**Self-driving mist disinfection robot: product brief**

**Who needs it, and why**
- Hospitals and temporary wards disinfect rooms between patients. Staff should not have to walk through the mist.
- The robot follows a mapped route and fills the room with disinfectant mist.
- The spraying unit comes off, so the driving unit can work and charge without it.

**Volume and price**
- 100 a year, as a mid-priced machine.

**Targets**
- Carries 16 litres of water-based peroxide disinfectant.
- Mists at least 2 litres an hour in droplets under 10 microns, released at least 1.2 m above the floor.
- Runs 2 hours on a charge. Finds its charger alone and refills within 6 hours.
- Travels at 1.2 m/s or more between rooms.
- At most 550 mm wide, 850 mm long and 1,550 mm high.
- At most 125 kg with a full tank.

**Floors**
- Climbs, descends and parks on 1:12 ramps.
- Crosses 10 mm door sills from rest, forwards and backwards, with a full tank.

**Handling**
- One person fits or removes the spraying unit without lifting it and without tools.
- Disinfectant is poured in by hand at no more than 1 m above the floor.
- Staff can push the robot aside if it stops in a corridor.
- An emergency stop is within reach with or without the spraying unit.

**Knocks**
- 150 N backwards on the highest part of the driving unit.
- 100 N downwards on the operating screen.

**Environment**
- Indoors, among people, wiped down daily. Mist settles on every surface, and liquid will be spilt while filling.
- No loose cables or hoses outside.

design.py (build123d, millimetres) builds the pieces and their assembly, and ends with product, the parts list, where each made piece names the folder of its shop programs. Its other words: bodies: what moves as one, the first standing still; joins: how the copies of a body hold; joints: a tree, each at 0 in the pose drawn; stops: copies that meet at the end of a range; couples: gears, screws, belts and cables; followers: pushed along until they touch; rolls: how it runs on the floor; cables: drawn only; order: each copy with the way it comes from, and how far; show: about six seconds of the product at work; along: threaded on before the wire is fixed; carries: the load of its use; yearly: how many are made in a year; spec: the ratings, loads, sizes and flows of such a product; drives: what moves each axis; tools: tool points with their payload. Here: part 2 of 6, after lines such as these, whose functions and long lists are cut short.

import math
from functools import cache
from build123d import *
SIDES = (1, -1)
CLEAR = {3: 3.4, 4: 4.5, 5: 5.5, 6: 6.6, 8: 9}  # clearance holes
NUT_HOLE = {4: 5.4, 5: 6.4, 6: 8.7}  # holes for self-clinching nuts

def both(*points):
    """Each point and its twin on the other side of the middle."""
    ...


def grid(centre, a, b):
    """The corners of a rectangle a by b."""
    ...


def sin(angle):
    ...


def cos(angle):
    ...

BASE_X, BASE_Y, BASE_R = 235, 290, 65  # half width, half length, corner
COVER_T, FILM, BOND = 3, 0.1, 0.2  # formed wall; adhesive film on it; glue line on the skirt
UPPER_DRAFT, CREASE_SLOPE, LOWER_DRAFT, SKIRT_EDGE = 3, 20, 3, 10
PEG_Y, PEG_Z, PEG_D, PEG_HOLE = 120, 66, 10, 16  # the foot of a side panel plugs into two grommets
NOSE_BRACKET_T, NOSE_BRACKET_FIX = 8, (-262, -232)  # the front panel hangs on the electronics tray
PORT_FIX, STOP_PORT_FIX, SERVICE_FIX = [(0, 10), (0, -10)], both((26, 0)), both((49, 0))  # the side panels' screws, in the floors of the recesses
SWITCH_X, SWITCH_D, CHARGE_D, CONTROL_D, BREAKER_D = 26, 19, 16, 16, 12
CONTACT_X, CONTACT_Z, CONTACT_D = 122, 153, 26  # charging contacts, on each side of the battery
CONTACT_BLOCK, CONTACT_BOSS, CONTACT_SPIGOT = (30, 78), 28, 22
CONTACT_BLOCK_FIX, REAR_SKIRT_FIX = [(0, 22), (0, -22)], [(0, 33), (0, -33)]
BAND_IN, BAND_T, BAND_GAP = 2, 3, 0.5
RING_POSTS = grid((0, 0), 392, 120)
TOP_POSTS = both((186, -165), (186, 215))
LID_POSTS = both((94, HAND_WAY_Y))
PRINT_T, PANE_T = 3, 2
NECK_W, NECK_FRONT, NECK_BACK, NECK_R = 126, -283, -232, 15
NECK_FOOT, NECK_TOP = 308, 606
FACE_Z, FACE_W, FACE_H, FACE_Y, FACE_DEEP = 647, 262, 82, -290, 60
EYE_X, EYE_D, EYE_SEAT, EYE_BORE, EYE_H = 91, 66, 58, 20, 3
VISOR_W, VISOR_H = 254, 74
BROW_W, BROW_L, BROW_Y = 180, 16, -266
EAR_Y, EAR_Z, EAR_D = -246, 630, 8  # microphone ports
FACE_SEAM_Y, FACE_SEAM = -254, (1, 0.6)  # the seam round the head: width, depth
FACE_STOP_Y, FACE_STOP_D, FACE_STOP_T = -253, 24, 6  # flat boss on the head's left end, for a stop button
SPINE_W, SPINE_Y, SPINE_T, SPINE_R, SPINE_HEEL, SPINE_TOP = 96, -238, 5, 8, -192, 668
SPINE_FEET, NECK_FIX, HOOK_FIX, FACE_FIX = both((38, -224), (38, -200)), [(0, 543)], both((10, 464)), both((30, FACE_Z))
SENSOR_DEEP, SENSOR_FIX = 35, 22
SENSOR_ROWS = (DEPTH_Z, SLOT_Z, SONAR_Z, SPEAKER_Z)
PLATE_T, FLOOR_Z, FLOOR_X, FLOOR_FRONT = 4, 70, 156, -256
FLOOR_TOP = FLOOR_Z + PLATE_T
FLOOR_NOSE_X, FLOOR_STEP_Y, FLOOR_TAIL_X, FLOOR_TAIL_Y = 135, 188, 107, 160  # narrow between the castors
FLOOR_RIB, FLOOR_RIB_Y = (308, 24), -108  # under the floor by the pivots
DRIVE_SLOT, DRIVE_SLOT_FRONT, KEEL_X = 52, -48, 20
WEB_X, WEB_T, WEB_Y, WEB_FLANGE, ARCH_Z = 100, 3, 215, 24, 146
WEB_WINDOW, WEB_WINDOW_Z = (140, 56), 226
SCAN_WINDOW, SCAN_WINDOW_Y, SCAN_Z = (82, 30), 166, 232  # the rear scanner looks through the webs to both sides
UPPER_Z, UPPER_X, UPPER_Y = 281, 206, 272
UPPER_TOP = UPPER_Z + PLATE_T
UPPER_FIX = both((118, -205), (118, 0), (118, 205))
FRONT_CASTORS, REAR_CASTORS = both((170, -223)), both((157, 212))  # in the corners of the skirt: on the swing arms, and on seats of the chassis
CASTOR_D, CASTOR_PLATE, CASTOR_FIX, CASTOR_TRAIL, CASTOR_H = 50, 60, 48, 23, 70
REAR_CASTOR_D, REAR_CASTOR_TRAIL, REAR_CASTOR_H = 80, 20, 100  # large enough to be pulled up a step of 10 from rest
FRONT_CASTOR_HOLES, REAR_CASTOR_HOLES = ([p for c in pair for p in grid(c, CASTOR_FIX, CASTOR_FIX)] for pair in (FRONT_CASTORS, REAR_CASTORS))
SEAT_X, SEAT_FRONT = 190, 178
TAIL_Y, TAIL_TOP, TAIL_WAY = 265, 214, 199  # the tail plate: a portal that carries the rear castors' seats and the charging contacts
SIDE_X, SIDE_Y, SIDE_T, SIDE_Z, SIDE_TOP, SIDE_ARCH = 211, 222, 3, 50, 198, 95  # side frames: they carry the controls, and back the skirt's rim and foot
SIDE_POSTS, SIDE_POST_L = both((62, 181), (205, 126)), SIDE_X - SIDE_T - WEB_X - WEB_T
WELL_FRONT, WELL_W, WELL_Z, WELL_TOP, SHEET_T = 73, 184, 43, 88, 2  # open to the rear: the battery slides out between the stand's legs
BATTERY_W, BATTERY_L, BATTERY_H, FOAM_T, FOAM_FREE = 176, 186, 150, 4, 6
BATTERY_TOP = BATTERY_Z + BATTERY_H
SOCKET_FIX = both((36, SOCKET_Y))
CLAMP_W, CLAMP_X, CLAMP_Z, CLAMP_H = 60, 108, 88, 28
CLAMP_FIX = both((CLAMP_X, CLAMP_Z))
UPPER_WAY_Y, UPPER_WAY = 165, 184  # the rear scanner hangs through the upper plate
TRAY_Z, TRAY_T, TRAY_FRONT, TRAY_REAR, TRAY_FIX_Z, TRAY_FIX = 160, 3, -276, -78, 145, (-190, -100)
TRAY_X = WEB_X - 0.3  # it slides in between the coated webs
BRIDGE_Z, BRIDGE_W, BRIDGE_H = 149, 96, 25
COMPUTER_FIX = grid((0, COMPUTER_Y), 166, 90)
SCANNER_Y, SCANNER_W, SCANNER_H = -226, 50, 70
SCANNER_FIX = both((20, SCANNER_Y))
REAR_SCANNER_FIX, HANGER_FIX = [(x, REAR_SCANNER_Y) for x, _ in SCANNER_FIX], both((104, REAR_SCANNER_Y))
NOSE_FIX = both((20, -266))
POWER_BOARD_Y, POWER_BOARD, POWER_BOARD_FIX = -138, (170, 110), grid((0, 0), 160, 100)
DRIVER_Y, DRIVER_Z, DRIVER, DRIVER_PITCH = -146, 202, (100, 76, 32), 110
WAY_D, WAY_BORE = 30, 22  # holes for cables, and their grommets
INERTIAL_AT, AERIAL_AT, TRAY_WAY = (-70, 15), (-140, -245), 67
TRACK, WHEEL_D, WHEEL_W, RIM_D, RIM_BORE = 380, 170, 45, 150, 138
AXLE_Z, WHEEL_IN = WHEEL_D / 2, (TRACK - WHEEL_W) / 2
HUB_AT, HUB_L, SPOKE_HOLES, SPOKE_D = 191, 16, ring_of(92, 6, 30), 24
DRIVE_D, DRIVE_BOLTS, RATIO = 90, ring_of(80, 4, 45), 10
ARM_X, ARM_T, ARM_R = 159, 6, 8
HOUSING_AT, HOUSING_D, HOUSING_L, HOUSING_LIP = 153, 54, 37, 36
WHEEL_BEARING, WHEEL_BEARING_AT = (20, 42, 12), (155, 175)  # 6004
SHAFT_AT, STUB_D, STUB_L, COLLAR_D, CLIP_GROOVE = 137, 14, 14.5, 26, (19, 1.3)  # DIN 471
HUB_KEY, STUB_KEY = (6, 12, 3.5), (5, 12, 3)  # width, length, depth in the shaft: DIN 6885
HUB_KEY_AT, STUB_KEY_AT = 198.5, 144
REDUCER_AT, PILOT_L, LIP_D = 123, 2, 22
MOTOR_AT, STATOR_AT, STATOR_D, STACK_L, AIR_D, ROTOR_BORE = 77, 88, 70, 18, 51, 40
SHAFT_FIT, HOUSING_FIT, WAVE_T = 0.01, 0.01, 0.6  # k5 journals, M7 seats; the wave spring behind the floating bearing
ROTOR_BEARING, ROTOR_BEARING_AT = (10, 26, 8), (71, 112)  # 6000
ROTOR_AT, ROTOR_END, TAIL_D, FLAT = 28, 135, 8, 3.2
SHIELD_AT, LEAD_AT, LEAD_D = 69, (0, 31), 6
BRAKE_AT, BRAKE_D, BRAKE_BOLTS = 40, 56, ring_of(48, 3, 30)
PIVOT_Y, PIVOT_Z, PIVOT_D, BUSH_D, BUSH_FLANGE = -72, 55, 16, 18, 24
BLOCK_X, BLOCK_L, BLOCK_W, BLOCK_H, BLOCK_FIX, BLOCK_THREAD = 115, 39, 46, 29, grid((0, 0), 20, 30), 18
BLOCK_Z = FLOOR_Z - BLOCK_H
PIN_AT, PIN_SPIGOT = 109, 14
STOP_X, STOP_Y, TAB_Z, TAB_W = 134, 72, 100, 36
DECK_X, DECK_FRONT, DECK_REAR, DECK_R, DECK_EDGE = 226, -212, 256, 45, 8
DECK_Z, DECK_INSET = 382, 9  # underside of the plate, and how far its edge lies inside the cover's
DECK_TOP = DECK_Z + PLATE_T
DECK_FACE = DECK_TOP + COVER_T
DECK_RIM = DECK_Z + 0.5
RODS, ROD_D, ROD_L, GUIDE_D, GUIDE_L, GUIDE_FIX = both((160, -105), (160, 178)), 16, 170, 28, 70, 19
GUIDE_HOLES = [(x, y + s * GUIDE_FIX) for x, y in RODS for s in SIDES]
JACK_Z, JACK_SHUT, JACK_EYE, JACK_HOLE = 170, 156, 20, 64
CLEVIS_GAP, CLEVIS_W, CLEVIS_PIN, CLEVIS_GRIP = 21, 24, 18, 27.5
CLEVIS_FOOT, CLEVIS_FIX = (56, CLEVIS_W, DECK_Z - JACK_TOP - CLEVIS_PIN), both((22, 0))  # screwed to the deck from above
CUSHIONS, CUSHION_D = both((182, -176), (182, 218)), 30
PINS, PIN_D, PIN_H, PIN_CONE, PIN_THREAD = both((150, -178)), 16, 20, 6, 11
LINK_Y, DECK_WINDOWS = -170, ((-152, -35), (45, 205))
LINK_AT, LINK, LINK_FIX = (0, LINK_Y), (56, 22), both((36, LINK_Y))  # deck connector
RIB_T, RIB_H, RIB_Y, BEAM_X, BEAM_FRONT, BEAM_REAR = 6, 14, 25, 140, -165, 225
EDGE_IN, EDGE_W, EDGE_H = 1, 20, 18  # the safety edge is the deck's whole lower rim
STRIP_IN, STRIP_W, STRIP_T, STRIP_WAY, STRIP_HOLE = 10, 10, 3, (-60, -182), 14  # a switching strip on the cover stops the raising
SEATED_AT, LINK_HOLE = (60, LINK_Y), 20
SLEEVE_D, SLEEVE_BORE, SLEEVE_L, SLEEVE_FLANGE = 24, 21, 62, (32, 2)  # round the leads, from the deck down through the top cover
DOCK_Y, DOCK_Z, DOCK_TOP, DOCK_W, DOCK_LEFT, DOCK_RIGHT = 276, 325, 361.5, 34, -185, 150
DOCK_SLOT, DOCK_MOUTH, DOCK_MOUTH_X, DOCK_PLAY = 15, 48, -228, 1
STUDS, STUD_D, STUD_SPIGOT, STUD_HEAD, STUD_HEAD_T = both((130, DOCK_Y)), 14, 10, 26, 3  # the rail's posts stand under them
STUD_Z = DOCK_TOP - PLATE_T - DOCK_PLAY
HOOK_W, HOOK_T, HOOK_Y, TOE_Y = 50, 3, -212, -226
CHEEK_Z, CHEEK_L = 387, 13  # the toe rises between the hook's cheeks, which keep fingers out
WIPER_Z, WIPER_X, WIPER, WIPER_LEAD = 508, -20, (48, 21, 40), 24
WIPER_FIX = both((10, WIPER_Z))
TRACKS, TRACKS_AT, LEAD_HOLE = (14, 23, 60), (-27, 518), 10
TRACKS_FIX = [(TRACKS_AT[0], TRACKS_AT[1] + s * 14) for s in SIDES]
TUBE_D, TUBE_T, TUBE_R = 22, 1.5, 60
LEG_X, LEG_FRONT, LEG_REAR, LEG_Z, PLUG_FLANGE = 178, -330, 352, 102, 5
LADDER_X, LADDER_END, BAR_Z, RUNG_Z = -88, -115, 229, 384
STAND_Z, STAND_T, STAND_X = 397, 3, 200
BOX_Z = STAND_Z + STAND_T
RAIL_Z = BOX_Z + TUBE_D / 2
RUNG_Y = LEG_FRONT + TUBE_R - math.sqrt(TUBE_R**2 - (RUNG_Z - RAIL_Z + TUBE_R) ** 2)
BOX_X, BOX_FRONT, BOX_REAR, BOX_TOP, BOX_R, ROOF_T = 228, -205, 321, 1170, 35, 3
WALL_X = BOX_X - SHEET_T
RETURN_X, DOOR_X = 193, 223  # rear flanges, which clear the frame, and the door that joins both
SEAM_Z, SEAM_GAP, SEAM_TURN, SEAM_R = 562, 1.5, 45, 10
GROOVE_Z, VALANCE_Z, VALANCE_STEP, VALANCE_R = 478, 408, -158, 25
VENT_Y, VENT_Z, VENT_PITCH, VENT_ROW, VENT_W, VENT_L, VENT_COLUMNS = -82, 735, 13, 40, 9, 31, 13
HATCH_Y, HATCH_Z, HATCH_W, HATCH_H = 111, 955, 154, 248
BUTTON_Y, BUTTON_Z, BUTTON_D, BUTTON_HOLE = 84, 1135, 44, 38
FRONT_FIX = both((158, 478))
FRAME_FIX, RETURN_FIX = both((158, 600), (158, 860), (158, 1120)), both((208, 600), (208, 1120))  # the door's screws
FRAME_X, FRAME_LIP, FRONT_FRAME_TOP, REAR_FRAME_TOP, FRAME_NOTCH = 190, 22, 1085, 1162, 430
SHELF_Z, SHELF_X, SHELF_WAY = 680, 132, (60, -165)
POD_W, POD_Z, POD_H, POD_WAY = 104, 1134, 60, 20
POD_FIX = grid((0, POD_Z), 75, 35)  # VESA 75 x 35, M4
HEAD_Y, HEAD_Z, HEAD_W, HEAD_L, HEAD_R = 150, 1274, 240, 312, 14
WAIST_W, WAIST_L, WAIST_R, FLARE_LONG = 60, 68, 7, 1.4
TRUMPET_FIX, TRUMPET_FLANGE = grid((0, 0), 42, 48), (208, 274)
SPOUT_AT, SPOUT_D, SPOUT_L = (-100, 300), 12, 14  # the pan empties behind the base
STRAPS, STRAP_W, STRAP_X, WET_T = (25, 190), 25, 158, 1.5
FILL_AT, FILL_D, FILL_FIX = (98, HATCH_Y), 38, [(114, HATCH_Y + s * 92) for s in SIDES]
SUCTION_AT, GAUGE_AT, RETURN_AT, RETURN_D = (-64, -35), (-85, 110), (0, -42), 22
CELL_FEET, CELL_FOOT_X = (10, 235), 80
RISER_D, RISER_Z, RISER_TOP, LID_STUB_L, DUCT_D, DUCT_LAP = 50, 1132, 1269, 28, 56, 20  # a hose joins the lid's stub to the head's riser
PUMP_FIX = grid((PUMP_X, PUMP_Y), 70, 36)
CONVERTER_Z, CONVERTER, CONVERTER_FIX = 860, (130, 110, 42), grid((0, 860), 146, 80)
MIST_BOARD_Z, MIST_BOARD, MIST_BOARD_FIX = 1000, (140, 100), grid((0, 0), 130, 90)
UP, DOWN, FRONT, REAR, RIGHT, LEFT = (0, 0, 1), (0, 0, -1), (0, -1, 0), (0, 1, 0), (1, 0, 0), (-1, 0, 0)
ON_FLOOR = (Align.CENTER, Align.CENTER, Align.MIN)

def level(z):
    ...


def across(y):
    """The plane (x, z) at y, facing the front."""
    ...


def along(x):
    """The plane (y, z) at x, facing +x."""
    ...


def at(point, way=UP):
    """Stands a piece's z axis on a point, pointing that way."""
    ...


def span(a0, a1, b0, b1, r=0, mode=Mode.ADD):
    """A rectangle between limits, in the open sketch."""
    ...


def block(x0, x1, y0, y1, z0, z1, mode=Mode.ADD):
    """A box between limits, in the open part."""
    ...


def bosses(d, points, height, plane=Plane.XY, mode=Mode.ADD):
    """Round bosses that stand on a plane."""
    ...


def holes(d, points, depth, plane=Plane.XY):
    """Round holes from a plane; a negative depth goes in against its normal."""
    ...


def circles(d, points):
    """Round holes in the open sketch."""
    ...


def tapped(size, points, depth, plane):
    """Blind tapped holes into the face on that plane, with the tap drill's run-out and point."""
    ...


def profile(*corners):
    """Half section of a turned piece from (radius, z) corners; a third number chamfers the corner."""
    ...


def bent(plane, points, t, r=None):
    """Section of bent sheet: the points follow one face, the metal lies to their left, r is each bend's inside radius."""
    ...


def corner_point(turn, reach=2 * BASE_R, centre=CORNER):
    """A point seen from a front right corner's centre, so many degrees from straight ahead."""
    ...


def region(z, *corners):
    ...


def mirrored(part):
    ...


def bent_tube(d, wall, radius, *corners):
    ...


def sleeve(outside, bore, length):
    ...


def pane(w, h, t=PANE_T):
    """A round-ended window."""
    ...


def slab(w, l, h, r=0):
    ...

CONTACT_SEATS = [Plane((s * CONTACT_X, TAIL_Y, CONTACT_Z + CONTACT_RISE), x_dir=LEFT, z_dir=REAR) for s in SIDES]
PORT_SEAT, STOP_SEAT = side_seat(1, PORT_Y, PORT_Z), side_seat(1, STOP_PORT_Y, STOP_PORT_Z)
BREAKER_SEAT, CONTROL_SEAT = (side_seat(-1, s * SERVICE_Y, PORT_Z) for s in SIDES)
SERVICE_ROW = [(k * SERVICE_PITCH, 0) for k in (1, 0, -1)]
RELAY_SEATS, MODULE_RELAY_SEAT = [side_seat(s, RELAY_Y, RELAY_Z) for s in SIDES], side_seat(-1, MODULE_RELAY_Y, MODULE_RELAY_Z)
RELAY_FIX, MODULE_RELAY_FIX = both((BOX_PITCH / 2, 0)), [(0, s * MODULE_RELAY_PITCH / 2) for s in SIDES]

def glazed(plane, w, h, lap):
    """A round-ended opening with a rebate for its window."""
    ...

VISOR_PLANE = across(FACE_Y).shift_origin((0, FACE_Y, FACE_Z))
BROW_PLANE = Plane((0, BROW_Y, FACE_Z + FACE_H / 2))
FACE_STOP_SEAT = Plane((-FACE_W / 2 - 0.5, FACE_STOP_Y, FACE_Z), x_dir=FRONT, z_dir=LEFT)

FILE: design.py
@cache
def make_camera_head():
    with BuildPart() as head:
        with BuildSketch(VISOR_PLANE):
            SlotOverall(FACE_W, FACE_H)
        extrude(amount=-FACE_DEEP)
        fillet(head.edges().group_by(Axis.Y)[-1], 10)
        fillet(head.edges().group_by(Axis.Y)[0], 2)
        with BuildPart(mode=Mode.SUBTRACT) as room:
            with BuildSketch(VISOR_PLANE.offset(-PANE_T - 2)):
                SlotOverall(FACE_W - 2 * PRINT_T, FACE_H - 2 * PRINT_T)
            extrude(amount=PANE_T + 2 + PRINT_T - FACE_DEEP)
            fillet(room.edges().group_by(Axis.Y)[-1], 10 - PRINT_T)
        glazed(VISOR_PLANE, VISOR_W, VISOR_H, 3)
        glazed(BROW_PLANE, BROW_W, BROW_L, 3)
        block(-SPINE_W / 2 - 1, SPINE_W / 2 + 1, BROW_Y, SPINE_Y + 1, NECK_TOP, NECK_TOP + 6, Mode.SUBTRACT)
        bosses(14, FACE_FIX, -6, across(SPINE_Y))
        holes(CLEAR[4], FACE_FIX, -12, across(SPINE_Y))
        holes(EAR_D, [(EAR_Y, EAR_Z)], FACE_W, along(-FACE_W / 2))
        with BuildSketch(VISOR_PLANE.offset(FACE_Y - FACE_SEAM_Y)):
            SlotOverall(FACE_W + 2, FACE_H + 2)
            SlotOverall(FACE_W - 2 * FACE_SEAM[1], FACE_H - 2 * FACE_SEAM[1], mode=Mode.SUBTRACT)
        extrude(amount=-FACE_SEAM[0], mode=Mode.SUBTRACT)
        bosses(FACE_STOP_D, [(0, 0)], -FACE_STOP_T, FACE_STOP_SEAT)
        holes(CONTROL_D + 0.2, [(0, 0)], -FACE_STOP_T, FACE_STOP_SEAT)
    return head.part


@cache
def make_visor():
    with BuildPart() as visor:
        add(pane(VISOR_W, VISOR_H))
        holes(EYE_SEAT + 0.3, both((EYE_X, 0)), PANE_T)
    return visor.part


@cache
def make_brow_window():
    return pane(BROW_W, BROW_L)


@cache
def make_eye_ring():
    """Light guide; the steps in its face shine as rings."""
    with BuildPart() as ring:
        bore, seat, rim = EYE_BORE / 2, EYE_SEAT / 2, EYE_D / 2
        face = [(rim, EYE_H, 0.8), (rim - 5, EYE_H), (rim - 6, EYE_H - 1), (bore + 7, EYE_H - 1), (bore + 6, EYE_H - 2), (bore, EYE_H - 2)]
        revolve(profile((bore, -6, 0.5), (seat, -6, 0.5), (seat, 0), (rim, 0), *face))
    return ring.part


@cache
def make_spine():
    with BuildPart() as spine:
        face = SPINE_Y - SPINE_T
        extrude(bent(along(-SPINE_W / 2), [(face, SPINE_TOP), (face, UPPER_TOP), (SPINE_HEEL, UPPER_TOP)], SPINE_T, SPINE_R), SPINE_W, dir=RIGHT)
        holes(CLEAR[4], SPINE_FEET, SPINE_T, level(UPPER_TOP))
        holes(4, NECK_FIX + HOOK_FIX + WIPER_FIX + FACE_FIX, SPINE_T, across(SPINE_Y))
        holes(LEAD_HOLE, [(WIPER_LEAD, WIPER_Z)], SPINE_T, across(SPINE_Y))
        holes(CLEAR[3], both(*[(SENSOR_FIX, z) for z in SENSOR_ROWS]), SPINE_T, across(SPINE_Y))
    return spine.part


# ======================================================================== Chassis

BLOCK_HOLES = both(*[(BLOCK_X + BLOCK_L / 2 + x, PIVOT_Y + y) for x, y in BLOCK_FIX])
CABLE_WAYS = both((TRAY_WAY, SCANNER_Y))
DRIVER_FIX = [DRIVER_Y + s * DRIVER_PITCH / 2 for s in SIDES]
POWER_BOARD_POSTS = [(x, POWER_BOARD_Y + y) for x, y in POWER_BOARD_FIX]


@cache
def make_floor():
    with BuildPart() as floor:
        with BuildSketch() as plan:
            side = [(FLOOR_NOSE_X, FLOOR_FRONT), (FLOOR_NOSE_X, -FLOOR_STEP_Y), (FLOOR_X, -FLOOR_STEP_Y), (FLOOR_X, FLOOR_TAIL_Y), (FLOOR_TAIL_X, FLOOR_TAIL_Y), (FLOOR_TAIL_X, TAIL_Y)]
            Polygon(*side, *[(-x, y) for x, y in side[::-1]], align=None)
            fillet(plan.vertices().filter_by_position(Axis.Y, -FLOOR_STEP_Y - 1, FLOOR_TAIL_Y + 1), 6)
            fillet(plan.vertices().group_by(Axis.Y)[0], 14)
            for s in SIDES:
                span(s * KEEL_X, s * BASE_X, DRIVE_SLOT_FRONT, DRIVE_SLOT, 6, Mode.SUBTRACT)
            span(-WELL_W / 2 - 0.1, WELL_W / 2 + 0.1, WELL_FRONT - 0.1, BASE_Y, mode=Mode.SUBTRACT)
            circles(8, both((STOP_X, STOP_Y)))
            circles(CLEAR[6], BLOCK_HOLES)
            circles(4, COMPUTER_FIX + SOCKET_FIX)
        extrude(amount=PLATE_T)
    return floor.part


def rib(length, height=RIB_H):
    with BuildPart() as bar:
        with BuildSketch(Plane.XZ):
            span(-length / 2, length / 2, -height, 0)
        extrude(amount=RIB_T / 2, both=True)
    return bar.part


@cache
def make_floor_rib():
    return rib(*FLOOR_RIB)


@cache
def make_web():
    with BuildPart() as web:
        extrude(bent(across(WEB_Y), [(WEB_X + WEB_FLANGE + WEB_T, UPPER_Z), (WEB_X, UPPER_Z), (WEB_X, FLOOR_TOP)], WEB_T), 2 * WEB_Y, dir=FRONT)
        with BuildSketch(along(WEB_X)):
            span(-DRIVE_SLOT, DRIVE_SLOT, 0, ARCH_Z, 30)
            with Locations((0, WEB_WINDOW_Z)):
                RectangleRounded(*WEB_WINDOW, 15)
            with Locations(*both((165, 108))):
                SlotOverall(56, 30)
            with Locations(*both((SCAN_WINDOW_Y, SCAN_Z))):
                RectangleRounded(*SCAN_WINDOW, 6)
        extrude(amount=WEB_T, mode=Mode.SUBTRACT)
        holes(CLEAR[5], both(*[(y, TRAY_FIX_Z) for y in TRAY_FIX]), WEB_T, along(WEB_X))
        holes(14, [(0, JACK_Z)], WEB_T, along(WEB_X))  # way for a drift, to push the clevis pin out
        holes(3, both(*[(y, DRIVER_Z) for y in DRIVER_FIX]), WEB_T, along(WEB_X))
        holes(NUT_HOLE[5], UPPER_FIX[::2], -WEB_T, level(UPPER_Z))
        holes(NUT_HOLE[6], SIDE_POSTS, WEB_T, along(WEB_X))
    return web.part


@cache
def make_battery_well():
    with BuildPart() as well:
        x, relief = WELL_W / 2, 2 * SHEET_T + 1
        extrude(bent(across(TAIL_Y), [(-x, WELL_TOP), (-x, WELL_Z), (x, WELL_Z), (x, WELL_TOP)], SHEET_T), TAIL_Y - WELL_FRONT - relief, dir=FRONT)
        extrude(bent(along(relief - x), [(WELL_FRONT, WELL_TOP), (WELL_FRONT, WELL_Z), (TAIL_Y, WELL_Z)], SHEET_T), 2 * (x - relief), dir=RIGHT)
    return well.part


@cache
def make_tail_plate():
    with BuildPart() as plate:
        with BuildSketch(across(TAIL_Y)):
            side = [(CLAMP_X + 16, FLOOR_TOP), (SEAT_X + 5, REAR_CASTOR_H - 6), (SEAT_X + 5, REAR_CASTOR_H + 14), (CONTACT_X + 10, TAIL_TOP)]
            Polygon(*side, *[(-x, z) for x, z in side[::-1]], align=None)
            span(-WELL_W / 2 - 0.1, WELL_W / 2 + 0.1, 0, TAIL_WAY, 3, Mode.SUBTRACT)
            circles(4, CLAMP_FIX)
        extrude(amount=WEB_T)
        for seat in CONTACT_SEATS:
            holes(CONTACT_SPIGOT + 1, [(0, 0)], -WEB_T, seat)
            holes(4, CONTACT_BLOCK_FIX, -WEB_T, seat)
    return plate.part


@cache
def make_castor_seat():
    """Welded into the corner of web and tail plate."""
    with BuildPart() as seat:
        with BuildSketch():
            span(WEB_X + WEB_T, SEAT_X, SEAT_FRONT, TAIL_Y - WEB_T)
            circles(6, REAR_CASTOR_HOLES[:4])
        extrude(amount=ARM_T / 2, both=True)
    return seat.part


def side_frame(s):
    """A plate with an arch that the wheel comes off through; its flange lies behind the skirt's rim."""
    with BuildPart() as plate:
        inner, tip = SIDE_X - SIDE_T, BASE_X - COVER_T - BAND_GAP
        path = [(s * tip, SIDE_TOP), (s * inner, SIDE_TOP), (s * inner, SIDE_Z)]
        extrude(bent(across(SIDE_Y), path[::s], SIDE_T), 2 * SIDE_Y, dir=FRONT)
        with BuildSketch(along(s * SIDE_X)):
            with Locations((0, AXLE_Z / 2)):
                SlotCenterToCenter(AXLE_Z, 2 * SIDE_ARCH, rotation=90)
            for t in SIDES:  # clear of the castors
                Polygon(*[(t * (SIDE_Y - 70), SIDE_Z), (t * SIDE_Y, SIDE_Z), (t * SIDE_Y, SIDE_Z + 66)][::t], align=None)
            with Locations(*both((PEG_Y, PEG_Z))):
                Circle(PEG_HOLE / 2)
            with Locations(*SIDE_POSTS):
                Circle(CLEAR[6] / 2)
        extrude(amount=-s * SIDE_T, mode=Mode.SUBTRACT)
    return plate.part


@cache
def make_right_frame():
    with BuildPart() as plate:
        add(side_frame(1))
        holes(SWITCH_D + 0.2, [(-SWITCH_X, 0)], -SIDE_T, PORT_SEAT)
        holes(CHARGE_D + 0.2, [(SWITCH_X, 0)], -SIDE_T, PORT_SEAT)
        holes(CONTROL_D + 0.2, [(0, 0)], -SIDE_T, STOP_SEAT)
        for seat, points in ((PORT_SEAT, PORT_FIX), (STOP_SEAT, STOP_PORT_FIX), (RELAY_SEATS[0], RELAY_FIX)):
            holes(NUT_HOLE[4], points, -SIDE_T, seat)
    return plate.part


@cache
def make_left_frame():
    with BuildPart() as plate:
        add(side_frame(-1))
        holes(BREAKER_D + 0.2, SERVICE_ROW, -SIDE_T, BREAKER_SEAT)
        holes(CONTROL_D + 0.2, SERVICE_ROW, -SIDE_T, CONTROL_SEAT)
        for seat, points in ((BREAKER_SEAT, SERVICE_FIX), (CONTROL_SEAT, SERVICE_FIX), (RELAY_SEATS[1], RELAY_FIX), (MODULE_RELAY_SEAT, MODULE_RELAY_FIX)):
            holes(NUT_HOLE[4], points, -SIDE_T, seat)
    return plate.part


@cache
def make_bridge():
    with BuildPart() as bridge:
        y, top = BRIDGE_W / 2, BRIDGE_Z + BRIDGE_H
        extrude(bent(along(-WEB_X), [(-y, top), (-y, BRIDGE_Z), (y, BRIDGE_Z), (y, top)], WEB_T), 2 * WEB_X, dir=RIGHT)
    return bridge.part


def clevis(pin):
    """Fork for an eye of the actuator, with the pin so far from its back."""
    with BuildPart() as fork:
        x, top = CLEVIS_GAP / 2 + WEB_T, pin + 10
        extrude(bent(across(CLEVIS_W / 2), [(-x, top), (-x, 0), (x, 0), (x, top)], WEB_T), CLEVIS_W, dir=FRONT)
        holes(6.4, [(0, pin)], 2 * x, along(-x))
    return fork.part


@cache
def make_clevis():
    return clevis(CLEVIS_PIN)


@cache
def make_battery_clamp():
    with BuildPart() as bar:
        back, lip = TAIL_Y + TRAY_T, BATTERY_TOP + 0.5 + TRAY_T
        extrude(bent(along(-CLAMP_W / 2), [(back, CLAMP_Z), (back, lip), (back - 24, lip)], TRAY_T), CLAMP_W, dir=RIGHT)  # its lip keeps the pack down
        with BuildSketch(across(back)):
            with Locations((0, CLAMP_Z)):
                RectangleRounded(2 * CLAMP_X + 16, CLAMP_H, 4)
            circles(CLEAR[4], CLAMP_FIX)
        extrude(amount=TRAY_T)
    return bar.part


@cache
def make_battery_pad():
    return slab(150, CLAMP_H - 4, FOAM_FREE, 3)


@cache
def make_scanner_hanger():
    with BuildPart() as bar:
        add(slab(2 * HANGER_FIX[0][0] + 20, 30, TRAY_T, 4))
        holes(CLEAR[4], [(x, 0) for x, _ in HANGER_FIX], TRAY_T)
        holes(CLEAR[3], [(x, 0) for x, _ in REAR_SCANNER_FIX], TRAY_T)
    return bar.part


@cache
def make_electronics_tray():
    with BuildPart() as tray:
        x, low = TRAY_X, TRAY_FIX_Z - 10
        extrude(bent(across(TRAY_REAR), [(x, low), (x, TRAY_Z), (-x, TRAY_Z), (-x, low)], TRAY_T), TRAY_REAR - TRAY_FRONT, dir=FRONT)
        holes(NUT_HOLE[5], [(y, TRAY_FIX_Z) for y in TRAY_FIX + NOSE_BRACKET_FIX], 2 * x, along(-x))
        holes(CLEAR[3], SCANNER_FIX + NOSE_FIX, -TRAY_T, level(TRAY_Z))
        holes(3, POWER_BOARD_POSTS, -TRAY_T, level(TRAY_Z))
        holes(WAY_D, CABLE_WAYS, -TRAY_T, level(TRAY_Z))
    return tray.part


@cache
def make_upper_plate():
    with BuildPart() as plate:
        with BuildSketch():
            RectangleRounded(2 * UPPER_X, 2 * UPPER_Y, 40)
            with Locations(*[(x, y - 16) for x, y in STUDS]):  # tongues for the dock's posts
                RectangleRounded(30, 48, 4)
            span(-85, 85, -190, -55, 15, Mode.SUBTRACT)
            with Locations((0, UPPER_WAY_Y)):
                RectangleRounded(UPPER_WAY, UPPER_WAY, 8, mode=Mode.SUBTRACT)
            for s in SIDES:
                span(s * 134, s * 190, -65, 42, 12, Mode.SUBTRACT)
                span(s * 134, s * 190, 72, 132, 12, Mode.SUBTRACT)
            circles(WAY_D, CABLE_WAYS)
            circles(6, STUDS)
            circles(44, [(0, 0)])
            circles(GUIDE_D + 0.2, RODS)
            circles(CLEAR[5], UPPER_FIX)
            circles(4, RING_POSTS + TOP_POSTS + LID_POSTS + SPINE_FEET + GUIDE_HOLES + HANGER_FIX)
        extrude(amount=PLATE_T)
    return plate.part


# ======================================================================== Suspension and wheel drive
# The round pieces lie along z, at their stations on the axle.


@cache
def make_right_arm():
    with BuildPart() as arm:
        outside, knee, hub = ARM_X + ARM_T, TAB_Z - ARM_T - ARM_R, DRIVE_D / 2 + 3
        pad, nose, heel = FLOOR_Z + ARM_T, FRONT_CASTORS[0][1] - CASTOR_FIX / 2, -FLOOR_STEP_Y
        with BuildSketch(along(ARM_X)):
            with Locations((0, AXLE_Z)):
                Circle(hub)
            with Locations((PIVOT_Y, PIVOT_Z)):
                Circle(18)
            Polygon((0, AXLE_Z - 40), (0, AXLE_Z + 40), (nose, pad + 14), (nose, pad), (heel, pad), (PIVOT_Y, PIVOT_Z - 15), align=None)
            span(0, STOP_Y + TAB_W / 2, knee - 26, knee)
        extrude(amount=ARM_T)
        tab = [(outside, knee - 10), (outside, TAB_Z), (STOP_X - TAB_W / 2, TAB_Z)]
        extrude(bent(across(STOP_Y + TAB_W / 2), tab, ARM_T, ARM_R), TAB_W, dir=FRONT)
        with BuildSketch(level(TAB_Z)):
            with Locations((STOP_X, STOP_Y)):
                SlotOverall(19, 10, rotation=90)
        extrude(amount=-ARM_T, mode=Mode.SUBTRACT)
        holes(HOUSING_D + 0.3, [(0, AXLE_Z)], ARM_T, along(ARM_X))
        holes(CLEAR[5], [(y, AXLE_Z + z) for y, z in DRIVE_BOLTS], ARM_T, along(ARM_X))
        holes(PIN_SPIGOT + 0.2, [(PIVOT_Y, PIVOT_Z)], ARM_T, along(ARM_X))
    return arm.part


@cache
def make_left_arm():
    return mirrored(make_right_arm())


@cache
def make_castor_pad():
    with BuildPart() as pad:
        add(slab(CASTOR_PLATE + 2, CASTOR_PLATE + 2, ARM_T, 6))
        holes(6, grid((0, 0), CASTOR_FIX, CASTOR_FIX), ARM_T)
    return pad.part


@cache
def make_pivot_block():
    with BuildPart() as bearing:
        Box(BLOCK_L, BLOCK_W, BLOCK_H, align=ON_FLOOR)
        holes(BUSH_D, [(0, PIVOT_Z - BLOCK_Z)], BLOCK_L, along(-BLOCK_L / 2))
        chamfer(bearing.edges().filter_by(GeomType.CIRCLE), 0.5)
        tapped(6, BLOCK_FIX, BLOCK_THREAD, level(BLOCK_H))
    return bearing.part


PIN_GROOVE, PIN_ROOT = (BLOCK_X - 2.55, BLOCK_X - 1.2), 12  # DIN 6799, size 12


@cache
def make_pivot_pin():
    with BuildPart() as pin:
        r, root, collar, end = PIVOT_D / 2 - 0.03, PIN_ROOT / 2, BLOCK_X + BLOCK_L + 1.2, ARM_X + ARM_T - 1
        groove = [(r, PIN_GROOVE[0]), (root, PIN_GROOVE[0]), (root, PIN_GROOVE[1]), (r, PIN_GROOVE[1])]
        spigot = [(PIN_SPIGOT / 2, ARM_X), (PIN_SPIGOT / 2, end, 1), (0, end)]  # welded from outside, flush with the arm
        revolve(profile((0, PIN_AT), (r, PIN_AT, 0.8), *groove, (r, collar), (BUSH_FLANGE / 2, collar), (BUSH_FLANGE / 2, ARM_X), *spigot))
    return pin.part


@cache
def make_bearing_housing():
    with BuildPart() as housing:
        seat, floor, end = (WHEEL_BEARING[1] - HOUSING_FIT) / 2, WHEEL_BEARING_AT[1] + WHEEL_BEARING[2], HOUSING_AT + HOUSING_L
        outside = [(DRIVE_D / 2, HOUSING_AT, 0.5), (DRIVE_D / 2, ARM_X, 0.5), (HOUSING_D / 2, ARM_X), (HOUSING_D / 2, end, 1)]
        revolve(profile(*outside, (HOUSING_LIP / 2, end), (HOUSING_LIP / 2, floor), (seat, floor), (seat, HOUSING_AT, 0.5)))
        holes(CLEAR[5], DRIVE_BOLTS, ARM_X - HOUSING_AT, level(HOUSING_AT))
    return housing.part


# Two spacers of one length: the bearings are pressed on the shaft by their inner rings, then into the housing by their outer rings, and no force passes the balls
SPACER_AT = WHEEL_BEARING_AT[0] + WHEEL_BEARING[2]
SPACER_L = WHEEL_BEARING_AT[1] - SPACER_AT


@cache
def make_bearing_spacer():
    return sleeve(WHEEL_BEARING[1] - 0.2, HOUSING_LIP, SPACER_L)


@cache
def make_inner_spacer():
    return sleeve(COLLAR_D, WHEEL_BEARING[0] + 0.2, SPACER_L)


def key_plane(station, d, key):
    """The floor of a keyway."""
    return Plane((d / 2 - key[2], 0, station), x_dir=UP, z_dir=RIGHT)


KEYS = [(key_plane(HUB_KEY_AT, WHEEL_BEARING[0], HUB_KEY), HUB_KEY), (key_plane(STUB_KEY_AT, STUB_D, STUB_KEY), STUB_KEY)]
SHAFT_END, SHAFT_THREAD = HUB_AT + HUB_L - 1, 20
SHAFT_GROOVE = (WHEEL_BEARING_AT[0] - CLIP_GROOVE[1], WHEEL_BEARING_AT[0])


@cache
def make_wheel_shaft():
    with BuildPart() as shaft:
        r, step, collar = (WHEEL_BEARING[0] + SHAFT_FIT) / 2, SHAFT_AT + STUB_L, WHEEL_BEARING_AT[1] + WHEEL_BEARING[2]
        stub = [(0, SHAFT_AT), (STUB_D / 2 - 0.01, SHAFT_AT, 0.5), (STUB_D / 2 - 0.01, step), (r, step, 0.5)]
        groove = [(r, SHAFT_GROOVE[0]), (CLIP_GROOVE[0] / 2, SHAFT_GROOVE[0]), (CLIP_GROOVE[0] / 2, SHAFT_GROOVE[1]), (r, SHAFT_GROOVE[1])]
        revolve(profile(*stub, *groove, (r, collar), (COLLAR_D / 2, collar), (COLLAR_D / 2, HUB_AT), (r - 0.015, HUB_AT), (r - 0.015, SHAFT_END, 0.5), (0, SHAFT_END)))
        tapped(8, [(0, 0)], SHAFT_THREAD, level(SHAFT_END))
        for plane, (width, length, depth) in KEYS:
            with BuildSketch(plane):
                SlotOverall(length, width)
            extrude(amount=depth, mode=Mode.SUBTRACT)
    return shaft.part


HUB_KEYWAY = WHEEL_BEARING[0] / 2 + 2.8


TREAD_KEYS, TREAD_KEY = [WHEEL_IN + 12, WHEEL_IN + WHEEL_W - 12], (4, 2)  # grooves that the cast tread keys into: width, depth


def tread_seat(play):
    """The rim's outside, from its inner face outward."""
    r, (width, depth) = RIM_D / 2 + play, TREAD_KEY
    half = width / 2 - play
    return [corner for z in TREAD_KEYS for corner in ((r, z - half), (r - depth, z - half), (r - depth, z + half), (r, z + half))]


@cache
def make_rim():
    with BuildPart() as rim:
        bore, out, web = WHEEL_BEARING[0] / 2, WHEEL_IN + WHEEL_W, HUB_AT + HUB_L
        seat = [(RIM_D / 2, WHEEL_IN, 1), *tread_seat(0), (RIM_D / 2, out, 1)]
        well = [(RIM_BORE / 2, HUB_AT), (RIM_BORE / 2, WHEEL_IN, 0.5), *seat, (RIM_BORE / 2, out, 0.5), (RIM_BORE / 2, web)]
        revolve(profile((bore, HUB_AT, 0.5), *well, (bore, web, 0.5)))
        holes(SPOKE_D, SPOKE_HOLES, HUB_L, level(HUB_AT))
        block(0, HUB_KEYWAY, -HUB_KEY[0] / 2, HUB_KEY[0] / 2, HUB_AT, web, Mode.SUBTRACT)
    return rim.part


DRIVE_THREAD, SHIELD_THREAD = 10, 10

@cache
def make_motor_housing():
    with BuildPart() as housing:
        seat, wall, stack = (ROTOR_BEARING[1] - HOUSING_FIT) / 2, ROTOR_BEARING_AT[1], STATOR_AT + STACK_L
        bore, room = STATOR_D / 2 + 0.025, STATOR_D / 2 - 1.5
        inside = [(LIP_D / 2, wall + ROTOR_BEARING[2]), (seat, wall + ROTOR_BEARING[2]), (seat, wall, 0.5), (room, wall), (room, stack), (bore, stack), (bore, MOTOR_AT, 0.5)]
        revolve(profile((DRIVE_D / 2, MOTOR_AT, 0.5), (DRIVE_D / 2, REDUCER_AT, 0.5), (LIP_D / 2, REDUCER_AT), *inside))
        tapped(5, DRIVE_BOLTS, DRIVE_THREAD, level(REDUCER_AT))
        tapped(4, DRIVE_BOLTS, SHIELD_THREAD, Plane((0, 0, MOTOR_AT), z_dir=DOWN, x_dir=RIGHT))
    return housing.part


@cache
def make_end_shield():
    with BuildPart() as shield:
        seat, floor, spigot = ROTOR_BEARING[1] / 2 + 0.01, ROTOR_BEARING_AT[0] - WAVE_T, MOTOR_AT + PILOT_L
        outside = [(DRIVE_D / 2, SHIELD_AT, 0.5), (DRIVE_D / 2, MOTOR_AT), (STATOR_D / 2, MOTOR_AT), (STATOR_D / 2, spigot, 0.5)]
        revolve(profile((LIP_D / 2, SHIELD_AT), *outside, (seat, spigot, 0.5), (seat, floor), (LIP_D / 2, floor)))
        holes(CLEAR[4], DRIVE_BOLTS, spigot - SHIELD_AT, level(SHIELD_AT))
        holes(3, BRAKE_BOLTS, spigot - SHIELD_AT, level(SHIELD_AT))
        holes(LEAD_D, [LEAD_AT], spigot - SHIELD_AT, level(SHIELD_AT))
    return shield.part


ROTOR_FLATS = [(ROTOR_AT, SHIELD_AT), (REDUCER_AT, ROTOR_END)]


@cache
def make_rotor_shaft():
    with BuildPart() as shaft:
        tail, journal, seat, stack = TAIL_D / 2 - 0.01, (ROTOR_BEARING[0] + SHAFT_FIT) / 2, ROTOR_BORE / 2 - 0.015, STATOR_AT + STACK_L
        (near, far), wide = ROTOR_BEARING_AT, ROTOR_BEARING[2]
        inboard = [(0, ROTOR_AT), (tail, ROTOR_AT, 0.5), (tail, near), (journal, near, 0.3), (journal, near + wide), (7, near + wide), (7, STATOR_AT)]
        drum = [(seat, STATOR_AT, 0.5), (seat, stack), (seat + 1.5, stack), (seat + 1.5, stack + 2), (7, stack + 2)]
        outboard = [(7, far), (journal, far), (journal, far + wide, 0.3), (tail, far + wide), (tail, ROTOR_END, 0.5), (0, ROTOR_END)]
        revolve(profile(*inboard, *drum, *outboard))
        for z0, z1 in ROTOR_FLATS:
            block(FLAT, TAIL_D, -TAIL_D, TAIL_D, z0, z1, Mode.SUBTRACT)
    return shaft.part


# ======================================================================== Deck


def deck_plan(inset, mode=Mode.ADD):
    span(inset - DECK_X, DECK_X - inset, DECK_FRONT + inset, DECK_REAR - inset, DECK_R - inset, mode)


@cache
def make_deck_plate():
    with BuildPart() as plate:
        with BuildSketch():
            deck_plan(DECK_INSET)
            for y0, y1 in DECK_WINDOWS:
                span(20 - BEAM_X, BEAM_X - 20, y0, y1, 20, Mode.SUBTRACT)
            circles(LINK_HOLE, [LINK_AT])
            circles(12, [SEATED_AT])
            circles(LEAD_HOLE, [STRIP_WAY])
            circles(CLEAR[8], RODS)  # the rods float here, and are tightened once they stand in their bushes
            circles(CLEAR[6], PINS + CLEVIS_FIX)
            circles(NUT_HOLE[6], CUSHIONS)
            circles(3, LINK_FIX)
        extrude(amount=PLATE_T)
    return plate.part


@cache
def make_deck_rib():
    """From the clevis to the beams."""
    return rib(2 * BEAM_X - RIB_T)


@cache
def make_deck_beam():
    """From the ribs to the cushions."""
    return rib(BEAM_REAR - BEAM_FRONT)


@cache
def make_clevis_foot():
    with BuildPart() as foot:
        add(slab(*CLEVIS_FOOT, 3))
        holes(6, CLEVIS_FIX, CLEVIS_FOOT[2])
    return foot.part


@cache
def deck_body(inset):
    with BuildPart() as body:
        low = DECK_FACE - DECK_EDGE - 4
        with BuildSketch(level(low)):
            deck_plan(inset)
        extrude(amount=DECK_FACE - low - inset, taper=LOWER_DRAFT)
        fillet(body.edges().group_by(Axis.Z)[-1], DECK_EDGE - inset)
    return body.part


@cache
def make_deck_cover():
    with BuildPart() as cover:
        add(deck_body(0))
        add(deck_body(COVER_T), mode=Mode.SUBTRACT)
        split(bisect_by=level(DECK_RIM))
        holes(PIN_D + 2, RODS + PINS + CLEVIS_FIX + [SEATED_AT], COVER_T, level(DECK_TOP))
        holes(CLEAR[6], CUSHIONS, COVER_T, level(DECK_TOP))
        holes(STRIP_HOLE, [STRIP_WAY], COVER_T, level(DECK_TOP))
        with BuildSketch(level(DECK_TOP)):
            with Locations(LINK_AT):
                RectangleRounded(LINK[0] + 34, LINK[1] + 6, 5)
        extrude(amount=COVER_T, mode=Mode.SUBTRACT)
    return cover.part


@cache
def make_locating_pin():
    with BuildPart() as pin:
        r = PIN_D / 2
        revolve(profile((0, 0), (r, 0, 0.3), (r, PIN_H - PIN_CONE), (r - PIN_CONE, PIN_H), (0, PIN_H)))
        tapped(6, [(0, 0)], PIN_THREAD, Plane((0, 0, 0), z_dir=DOWN))
    return pin.part


@cache
def make_lead_sleeve():
    """The leads to the safety edge and strip leave by its window, within the deck's rim."""
    with BuildPart() as guard:
        bore, r, (flange, t) = SLEEVE_BORE / 2, SLEEVE_D / 2, SLEEVE_FLANGE
        revolve(profile((bore, -SLEEVE_L), (r, -SLEEVE_L, 0.5), (r, -t), (flange / 2, -t), (flange / 2, 0), (bore, 0)))
        block(-r, r, -2 * r, -5, -EDGE_H, -t, Mode.SUBTRACT)
    return guard.part


# ======================================================================== Module dock


@cache
def make_dock_channel():
    with BuildPart() as channel:
        y, top = DOCK_W / 2, DOCK_TOP - PLATE_T - DOCK_Z
        extrude(bent(along(DOCK_LEFT), [(-y, top), (-y, 0), (y, 0), (y, top)], SHEET_T), DOCK_RIGHT - DOCK_LEFT, dir=RIGHT)
        holes(CLEAR[6], [(x, 0) for x, _ in STUDS], SHEET_T)
    return channel.part


@cache
def make_dock_rail():
    with BuildPart() as rail:
        slot, mouth, end = DOCK_SLOT / 2, DOCK_MOUTH / 2, STUDS[0][0]
        with BuildSketch() as plan:
            side = [(DOCK_RIGHT, DOCK_W / 2), (DOCK_LEFT - 12, DOCK_W / 2), (DOCK_MOUTH_X, mouth + 7), (DOCK_MOUTH_X, mouth), (DOCK_LEFT, slot), (end, slot)]
            Polygon(*side, *[(x, -y) for x, y in side[::-1]], align=None)
            fillet(plan.vertices().group_by(Axis.X)[0], 2.5)
            circles(DOCK_SLOT, [(end, 0)])
        extrude(amount=PLATE_T)
    return rail.part


@cache
def make_dock_stud():
    with BuildPart() as stud:
        head, shank, spigot, top = STUD_HEAD / 2, STUD_D / 2, STUD_SPIGOT / 2, STUD_Z - STAND_Z
        revolve(profile((0, top - STUD_HEAD_T), (head, top - STUD_HEAD_T, 0.5), (head, top, 0.5), (shank, top), (shank, 0), (spigot, 0), (spigot, 2.5, 0.5), (0, 2.5)))
    return stud.part


@cache
def make_dock_hook():
    with BuildPart() as hook:
        z = BOX_Z + DOCK_PLAY
        extrude(bent(along(-HOOK_W / 2), [(NECK_BACK, HOOK_FIX[0][1] + 10), (NECK_BACK, z), (HOOK_Y, z)], HOOK_T), HOOK_W, dir=RIGHT)
        x = HOOK_W / 2 + 2 * HOOK_T
        extrude(bent(across(HOOK_Y), [(x, CHEEK_Z), (x, z + HOOK_T), (-x, z + HOOK_T), (-x, CHEEK_Z)], HOOK_T), CHEEK_L, dir=FRONT)
        holes(CLEAR[4], HOOK_FIX, -HOOK_T, across(NECK_BACK))
    return hook.part


# ======================================================================== Stand


def stand_tube(*corners):
    return bent_tube(TUBE_D, TUBE_T, TUBE_R, *corners)


LEFT_RAIL = [(-LEG_X, LEG_FRONT, LEG_Z), (-LEG_X, LEG_FRONT, RAIL_Z), (-LEG_X, LEG_REAR, RAIL_Z), (-LEG_X, LEG_REAR, LEG_Z)]
RIGHT_RAIL = [(LEG_X, BOX_FRONT + 12, RAIL_Z), (LEG_X, LEG_REAR, RAIL_Z), (LEG_X, LEG_REAR, LEG_Z)]
COPE = 4  # a coped end stops this far short of the other tube's axis
GUARD_BAR = [(COPE - LEG_X, LEG_FRONT, BAR_Z), (LEG_X, LEG_FRONT, BAR_Z), (LEG_X, LEG_FRONT, LEG_Z)]
LADDER = [(LADDER_X, LEG_FRONT, BAR_Z + COPE), (LADDER_X, LEG_FRONT, RAIL_Z), (LADDER_X, LADDER_END, RAIL_Z)]
RUNG_WAY = (0, RUNG_Z - RAIL_Z + TUBE_R, LEG_FRONT + TUBE_R - RUNG_Y)  # the ladder's direction at the rung
RUNG_D, COPE_D = 16, TUBE_D + 0.4


def cope(point, way):
    with Locations(at(point, way)):
        Cylinder(COPE_D / 2, 2 * TUBE_D, mode=Mode.SUBTRACT)


@cache
def make_left_rail():
    return stand_tube(*LEFT_RAIL)


@cache
def make_right_rail():
    return stand_tube(*RIGHT_RAIL)


@cache
def make_guard_bar():
    with BuildPart() as bar:
        add(stand_tube(*GUARD_BAR))
        cope((-LEG_X, LEG_FRONT, BAR_Z), UP)
    return bar.part


@cache
def make_ladder_tube():
    with BuildPart() as tube:
        add(stand_tube(*LADDER))
        cope((LADDER_X, LEG_FRONT, BAR_Z), RIGHT)
    return tube.part


RUNG_ENDS = (COPE + 2 - LEG_X, LADDER_X - COPE - 2)


@cache
def make_rung():
    with BuildPart() as rung:
        add(bent_tube(RUNG_D, TUBE_T, 0, *[(x, 0, 0) for x in RUNG_ENDS]))
        for x in (-LEG_X, LADDER_X):
            cope((x, 0, 0), UP)
    return rung.part


@cache
def make_leg_plug():
    with BuildPart() as plug:
        spigot = TUBE_D / 2 - TUBE_T - 0.2
        revolve(profile((5, -PLUG_FLANGE), (TUBE_D / 2, -PLUG_FLANGE, 0.5), (TUBE_D / 2, 0), (spigot, 0), (spigot, 13, 0.8), (5, 13)))  # tapped M10
    return plug.part


# ======================================================================== Frame of the box

FRONT_FRAME_Y, REAR_FRAME_Y = BOX_FRONT + SHEET_T, BOX_REAR  # outer faces: the hood lies against the front one only, the door against the rear one
STRAP_FIX = both(*[(STRAP_X, y) for y in STRAPS])
CELL_FIX = both(*[(CELL_FOOT_X, y) for y in CELL_FEET])
SHELF_FIX = PUMP_FIX + FILL_FIX + CELL_FIX
MIST_BOARD_POSTS = [(x, MIST_BOARD_Z + z) for x, z in MIST_BOARD_FIX]
CLINCH = {3: 4.2, 4: 7.2}  # holes for self-clinching standoffs


@cache
def make_stand_plate():
    with BuildPart() as plate:
        with BuildSketch():
            span(-STAND_X, STAND_X, FRONT_FRAME_Y, REAR_FRAME_Y, 20)
            span(-HOOK_W / 2, HOOK_W / 2, TOE_Y, 0, 6)  # the toe
            for s in SIDES:
                span(s * (LEG_X - 14), s * BOX_X, LEG_REAR - TUBE_R - 2, LEG_REAR, 4, Mode.SUBTRACT)
                span(s * 15, s * 115, -40, 70, 20, Mode.SUBTRACT)
                span(s * 15, s * 115, 110, 250, 20, Mode.SUBTRACT)
            with Locations(LINK_AT):
                RectangleRounded(LINK[0] + 1, LINK[1] + 1, 3, mode=Mode.SUBTRACT)
            circles(PIN_D + 1, PINS)
            circles(STUD_SPIGOT + 0.2, STUDS)
            circles(SPOUT_D + 2, [SPOUT_AT])
            circles(NUT_HOLE[5], STRAP_FIX)
            circles(3, LINK_FIX)
        extrude(amount=STAND_T)
    return plate.part


def frame(y, inward, top, windows):
    """A channel that stands across the box, notched for the rails."""
    with BuildPart() as wall:
        lip = y + inward * FRAME_LIP
        extrude(bent(level(BOX_Z), [(-FRAME_X, lip), (-FRAME_X, y), (FRAME_X, y), (FRAME_X, lip)][::inward], SHEET_T), top - BOX_Z, dir=UP)
        with BuildSketch(across(y)):
            for s in SIDES:
                span(s * (LEG_X - 16), s * BOX_X, STAND_Z - 10, FRAME_NOTCH, 4)
            for z0, z1 in windows:
                span(-135, 135, z0, z1, 20)
        extrude(amount=FRAME_LIP, both=True, mode=Mode.SUBTRACT)
    return wall.part


@cache
def make_front_frame():
    with BuildPart() as wall:
        add(frame(FRONT_FRAME_Y, 1, FRONT_FRAME_TOP, [(455, SHELF_Z - 45)]))
        face = across(FRONT_FRAME_Y)
        with BuildSketch(face):
            span(LADDER_X - 14, LADDER_X + 14, STAND_Z - 10, FRAME_NOTCH, 4)
        extrude(amount=-SHEET_T, mode=Mode.SUBTRACT)
        holes(NUT_HOLE[4], FRONT_FIX, -SHEET_T, face)
        holes(CLINCH[3], MIST_BOARD_POSTS, -SHEET_T, face)
        holes(CLINCH[4], CONVERTER_FIX, -SHEET_T, face)
    return wall.part


@cache
def make_rear_frame():
    with BuildPart() as wall:
        add(frame(REAR_FRAME_Y, -1, REAR_FRAME_TOP, [(BOX_Z + 14, SHELF_Z - 45), (SHELF_Z + 25, REAR_FRAME_TOP - 24)]))
        holes(NUT_HOLE[4], FRAME_FIX, SHEET_T, across(REAR_FRAME_Y))
    return wall.part


@cache
def make_shelf():
    """A tray between the frames; what leaks on it runs through the pipes' holes into the drip pan."""
    with BuildPart() as shelf:
        x, low, rim = SHELF_X, SHELF_Z - SHEET_T, SHELF_Z + 20
        length = REAR_FRAME_Y - FRONT_FRAME_Y - 2 * SHEET_T
        extrude(bent(across(REAR_FRAME_Y - SHEET_T), [(-x, rim), (-x, low), (x, low), (x, rim)], SHEET_T), length, dir=FRONT)
        top = level(SHELF_Z)
        holes(FILL_D + 8, [FILL_AT], -SHEET_T, top)
        holes(WAY_D, [SHELF_WAY], -SHEET_T, top)
        holes(RETURN_D + 10, [RETURN_AT, SUCTION_AT], -SHEET_T, top)
        holes(NUT_HOLE[4], SHELF_FIX, -SHEET_T, top)
    return shelf.part


# ======================================================================== Box

BOX_CORNER = (BOX_X - BOX_R, BOX_FRONT + BOX_R)


def box_wall(z0, z1, flanges=True):
    with BuildPart() as wall:
        path, radii = [(-BOX_X, BOX_REAR), (-BOX_X, BOX_FRONT), (BOX_X, BOX_FRONT), (BOX_X, BOX_REAR)], [BOX_R - SHEET_T] * 2
        if flanges:
            path, radii = [(-RETURN_X, BOX_REAR), *path, (RETURN_X, BOX_REAR)], [SHEET_T, *radii, SHEET_T]
        extrude(bent(level(z0), path, SHEET_T, radii), z1 - z0, dir=UP)
    return wall.part


@cache
def valance_room(gap):
    """What the lower side panel takes of the wall, with a gap round it."""
    turn, top = SEAM_TURN - math.degrees(gap / BOX_R), SEAM_Z + gap
    with BuildPart() as room:
        far = BOX_X + 40
        extrude(region(STAND_Z, BOX_CORNER, corner_point(turn, 2 * BOX_R, BOX_CORNER), (far, BOX_FRONT), (far, LEG_REAR), (0, LEG_REAR), (0, 0)), top - STAND_Z, dir=UP)
        middle = turn + math.degrees(SEAM_R / 2 / BOX_R)
        with BuildSketch(Plane((*BOX_CORNER, top), x_dir=(cos(middle), sin(middle), 0), z_dir=(sin(middle), -cos(middle), 0))):
            span(-SEAM_R, SEAM_R / 2, -SEAM_R, 0)
            circles(2 * SEAM_R, [(SEAM_R / 2, -SEAM_R)])
        extrude(amount=2 * BOX_R, mode=Mode.SUBTRACT)
        with BuildSketch(along(0)):  # its top falls away at the rear
            span(BOX_REAR - VALANCE_R, LEG_REAR, SEAM_Z - VALANCE_R / 3, top)
            circles(2 * (VALANCE_R + gap), [(BOX_REAR - VALANCE_R, SEAM_Z - VALANCE_R)])
        extrude(amount=far, mode=Mode.SUBTRACT)
    return room.part


def vent(plane):
    """Staggered slots, which thin out into chevrons above and below."""
    with BuildSketch(plane) as slots:
        for k in range(VENT_COLUMNS):
            y = VENT_Y + (k - VENT_COLUMNS // 2) * VENT_PITCH
            rows = (-1.5, -0.5, 0.5, 1.5) if k % 2 else (-1, 0, 1)
            with Locations(*[(y, VENT_Z + row * VENT_ROW) for row in rows]):
                SlotOverall(VENT_L, VENT_W, rotation=90)
            peak = (0, 1, 2, 1)[k % 4]
            fading = [(1.8 * VENT_ROW, 17, VENT_W)] * (k % 2 == 0) + [(94 + 5 * peak, 10 + 6 * peak, 7)] + [(112 + 10 * peak, 6 + 4 * peak, 5)] * (peak > 0)
            for rise, length, width in fading:
                with Locations((y, VENT_Z + rise), (y, VENT_Z - rise)):
                    SlotOverall(length, width, rotation=90)
    return slots.sketch


@cache
def make_hood():
    with BuildPart() as hood:
        add(box_wall(BOX_Z, BOX_TOP - ROOF_T))
        add([valance_room(SEAM_GAP), mirrored(valance_room(SEAM_GAP))], mode=Mode.SUBTRACT)
        with BuildSketch(along(WALL_X)):
            with Locations((HATCH_Y, HATCH_Z)):
                RectangleRounded(HATCH_W + 2 * SEAM_GAP, HATCH_H + 2 * SEAM_GAP, 2)
            with Locations((BUTTON_Y, BUTTON_Z)):
                Circle(BUTTON_HOLE / 2 + 0.15)
        extrude(amount=SHEET_T, mode=Mode.SUBTRACT)
        with BuildSketch(across(BOX_FRONT)):
            for x in (-LEG_X, LADDER_X):
                span(x - 13, x + 13, STAND_Z - 20, RAIL_Z + 13, 12)
        extrude(amount=-SHEET_T, mode=Mode.SUBTRACT)
        holes(CLEAR[4], FRONT_FIX + POD_FIX, -SHEET_T, across(BOX_FRONT))
        holes(POD_WAY, [(0, POD_Z)], -SHEET_T, across(BOX_FRONT))
        holes(CLEAR[3], TRACKS_FIX, -SHEET_T, across(BOX_FRONT))
        holes(LEAD_HOLE, [TRACKS_AT], -SHEET_T, across(BOX_FRONT))
        holes(NUT_HOLE[4], RETURN_FIX, SHEET_T, across(BOX_REAR))
        extrude(vent(along(0)), BOX_X, both=True, mode=Mode.SUBTRACT)
    return hood.part


@cache
def make_hood_top():
    with BuildPart() as top:
        with BuildSketch() as plan:
            span(-BOX_X, BOX_X, BOX_FRONT, BOX_REAR)
            fillet(plan.vertices().group_by(Axis.Y)[0], BOX_R)
            fillet(plan.vertices().group_by(Axis.Y)[-1], 2 * SHEET_T)
            with Locations((0, HEAD_Y)):
                Circle(RISER_D / 2 + 1, mode=Mode.SUBTRACT)
                SlotOverall(WAIST_L - 2 * COVER_T, 8, rotation=90, mode=Mode.SUBTRACT)  # cable ways
            circles(CLEAR[4], [(x, HEAD_Y + y) for x, y in TRUMPET_FIX])
        extrude(amount=ROOF_T)
    return top.part
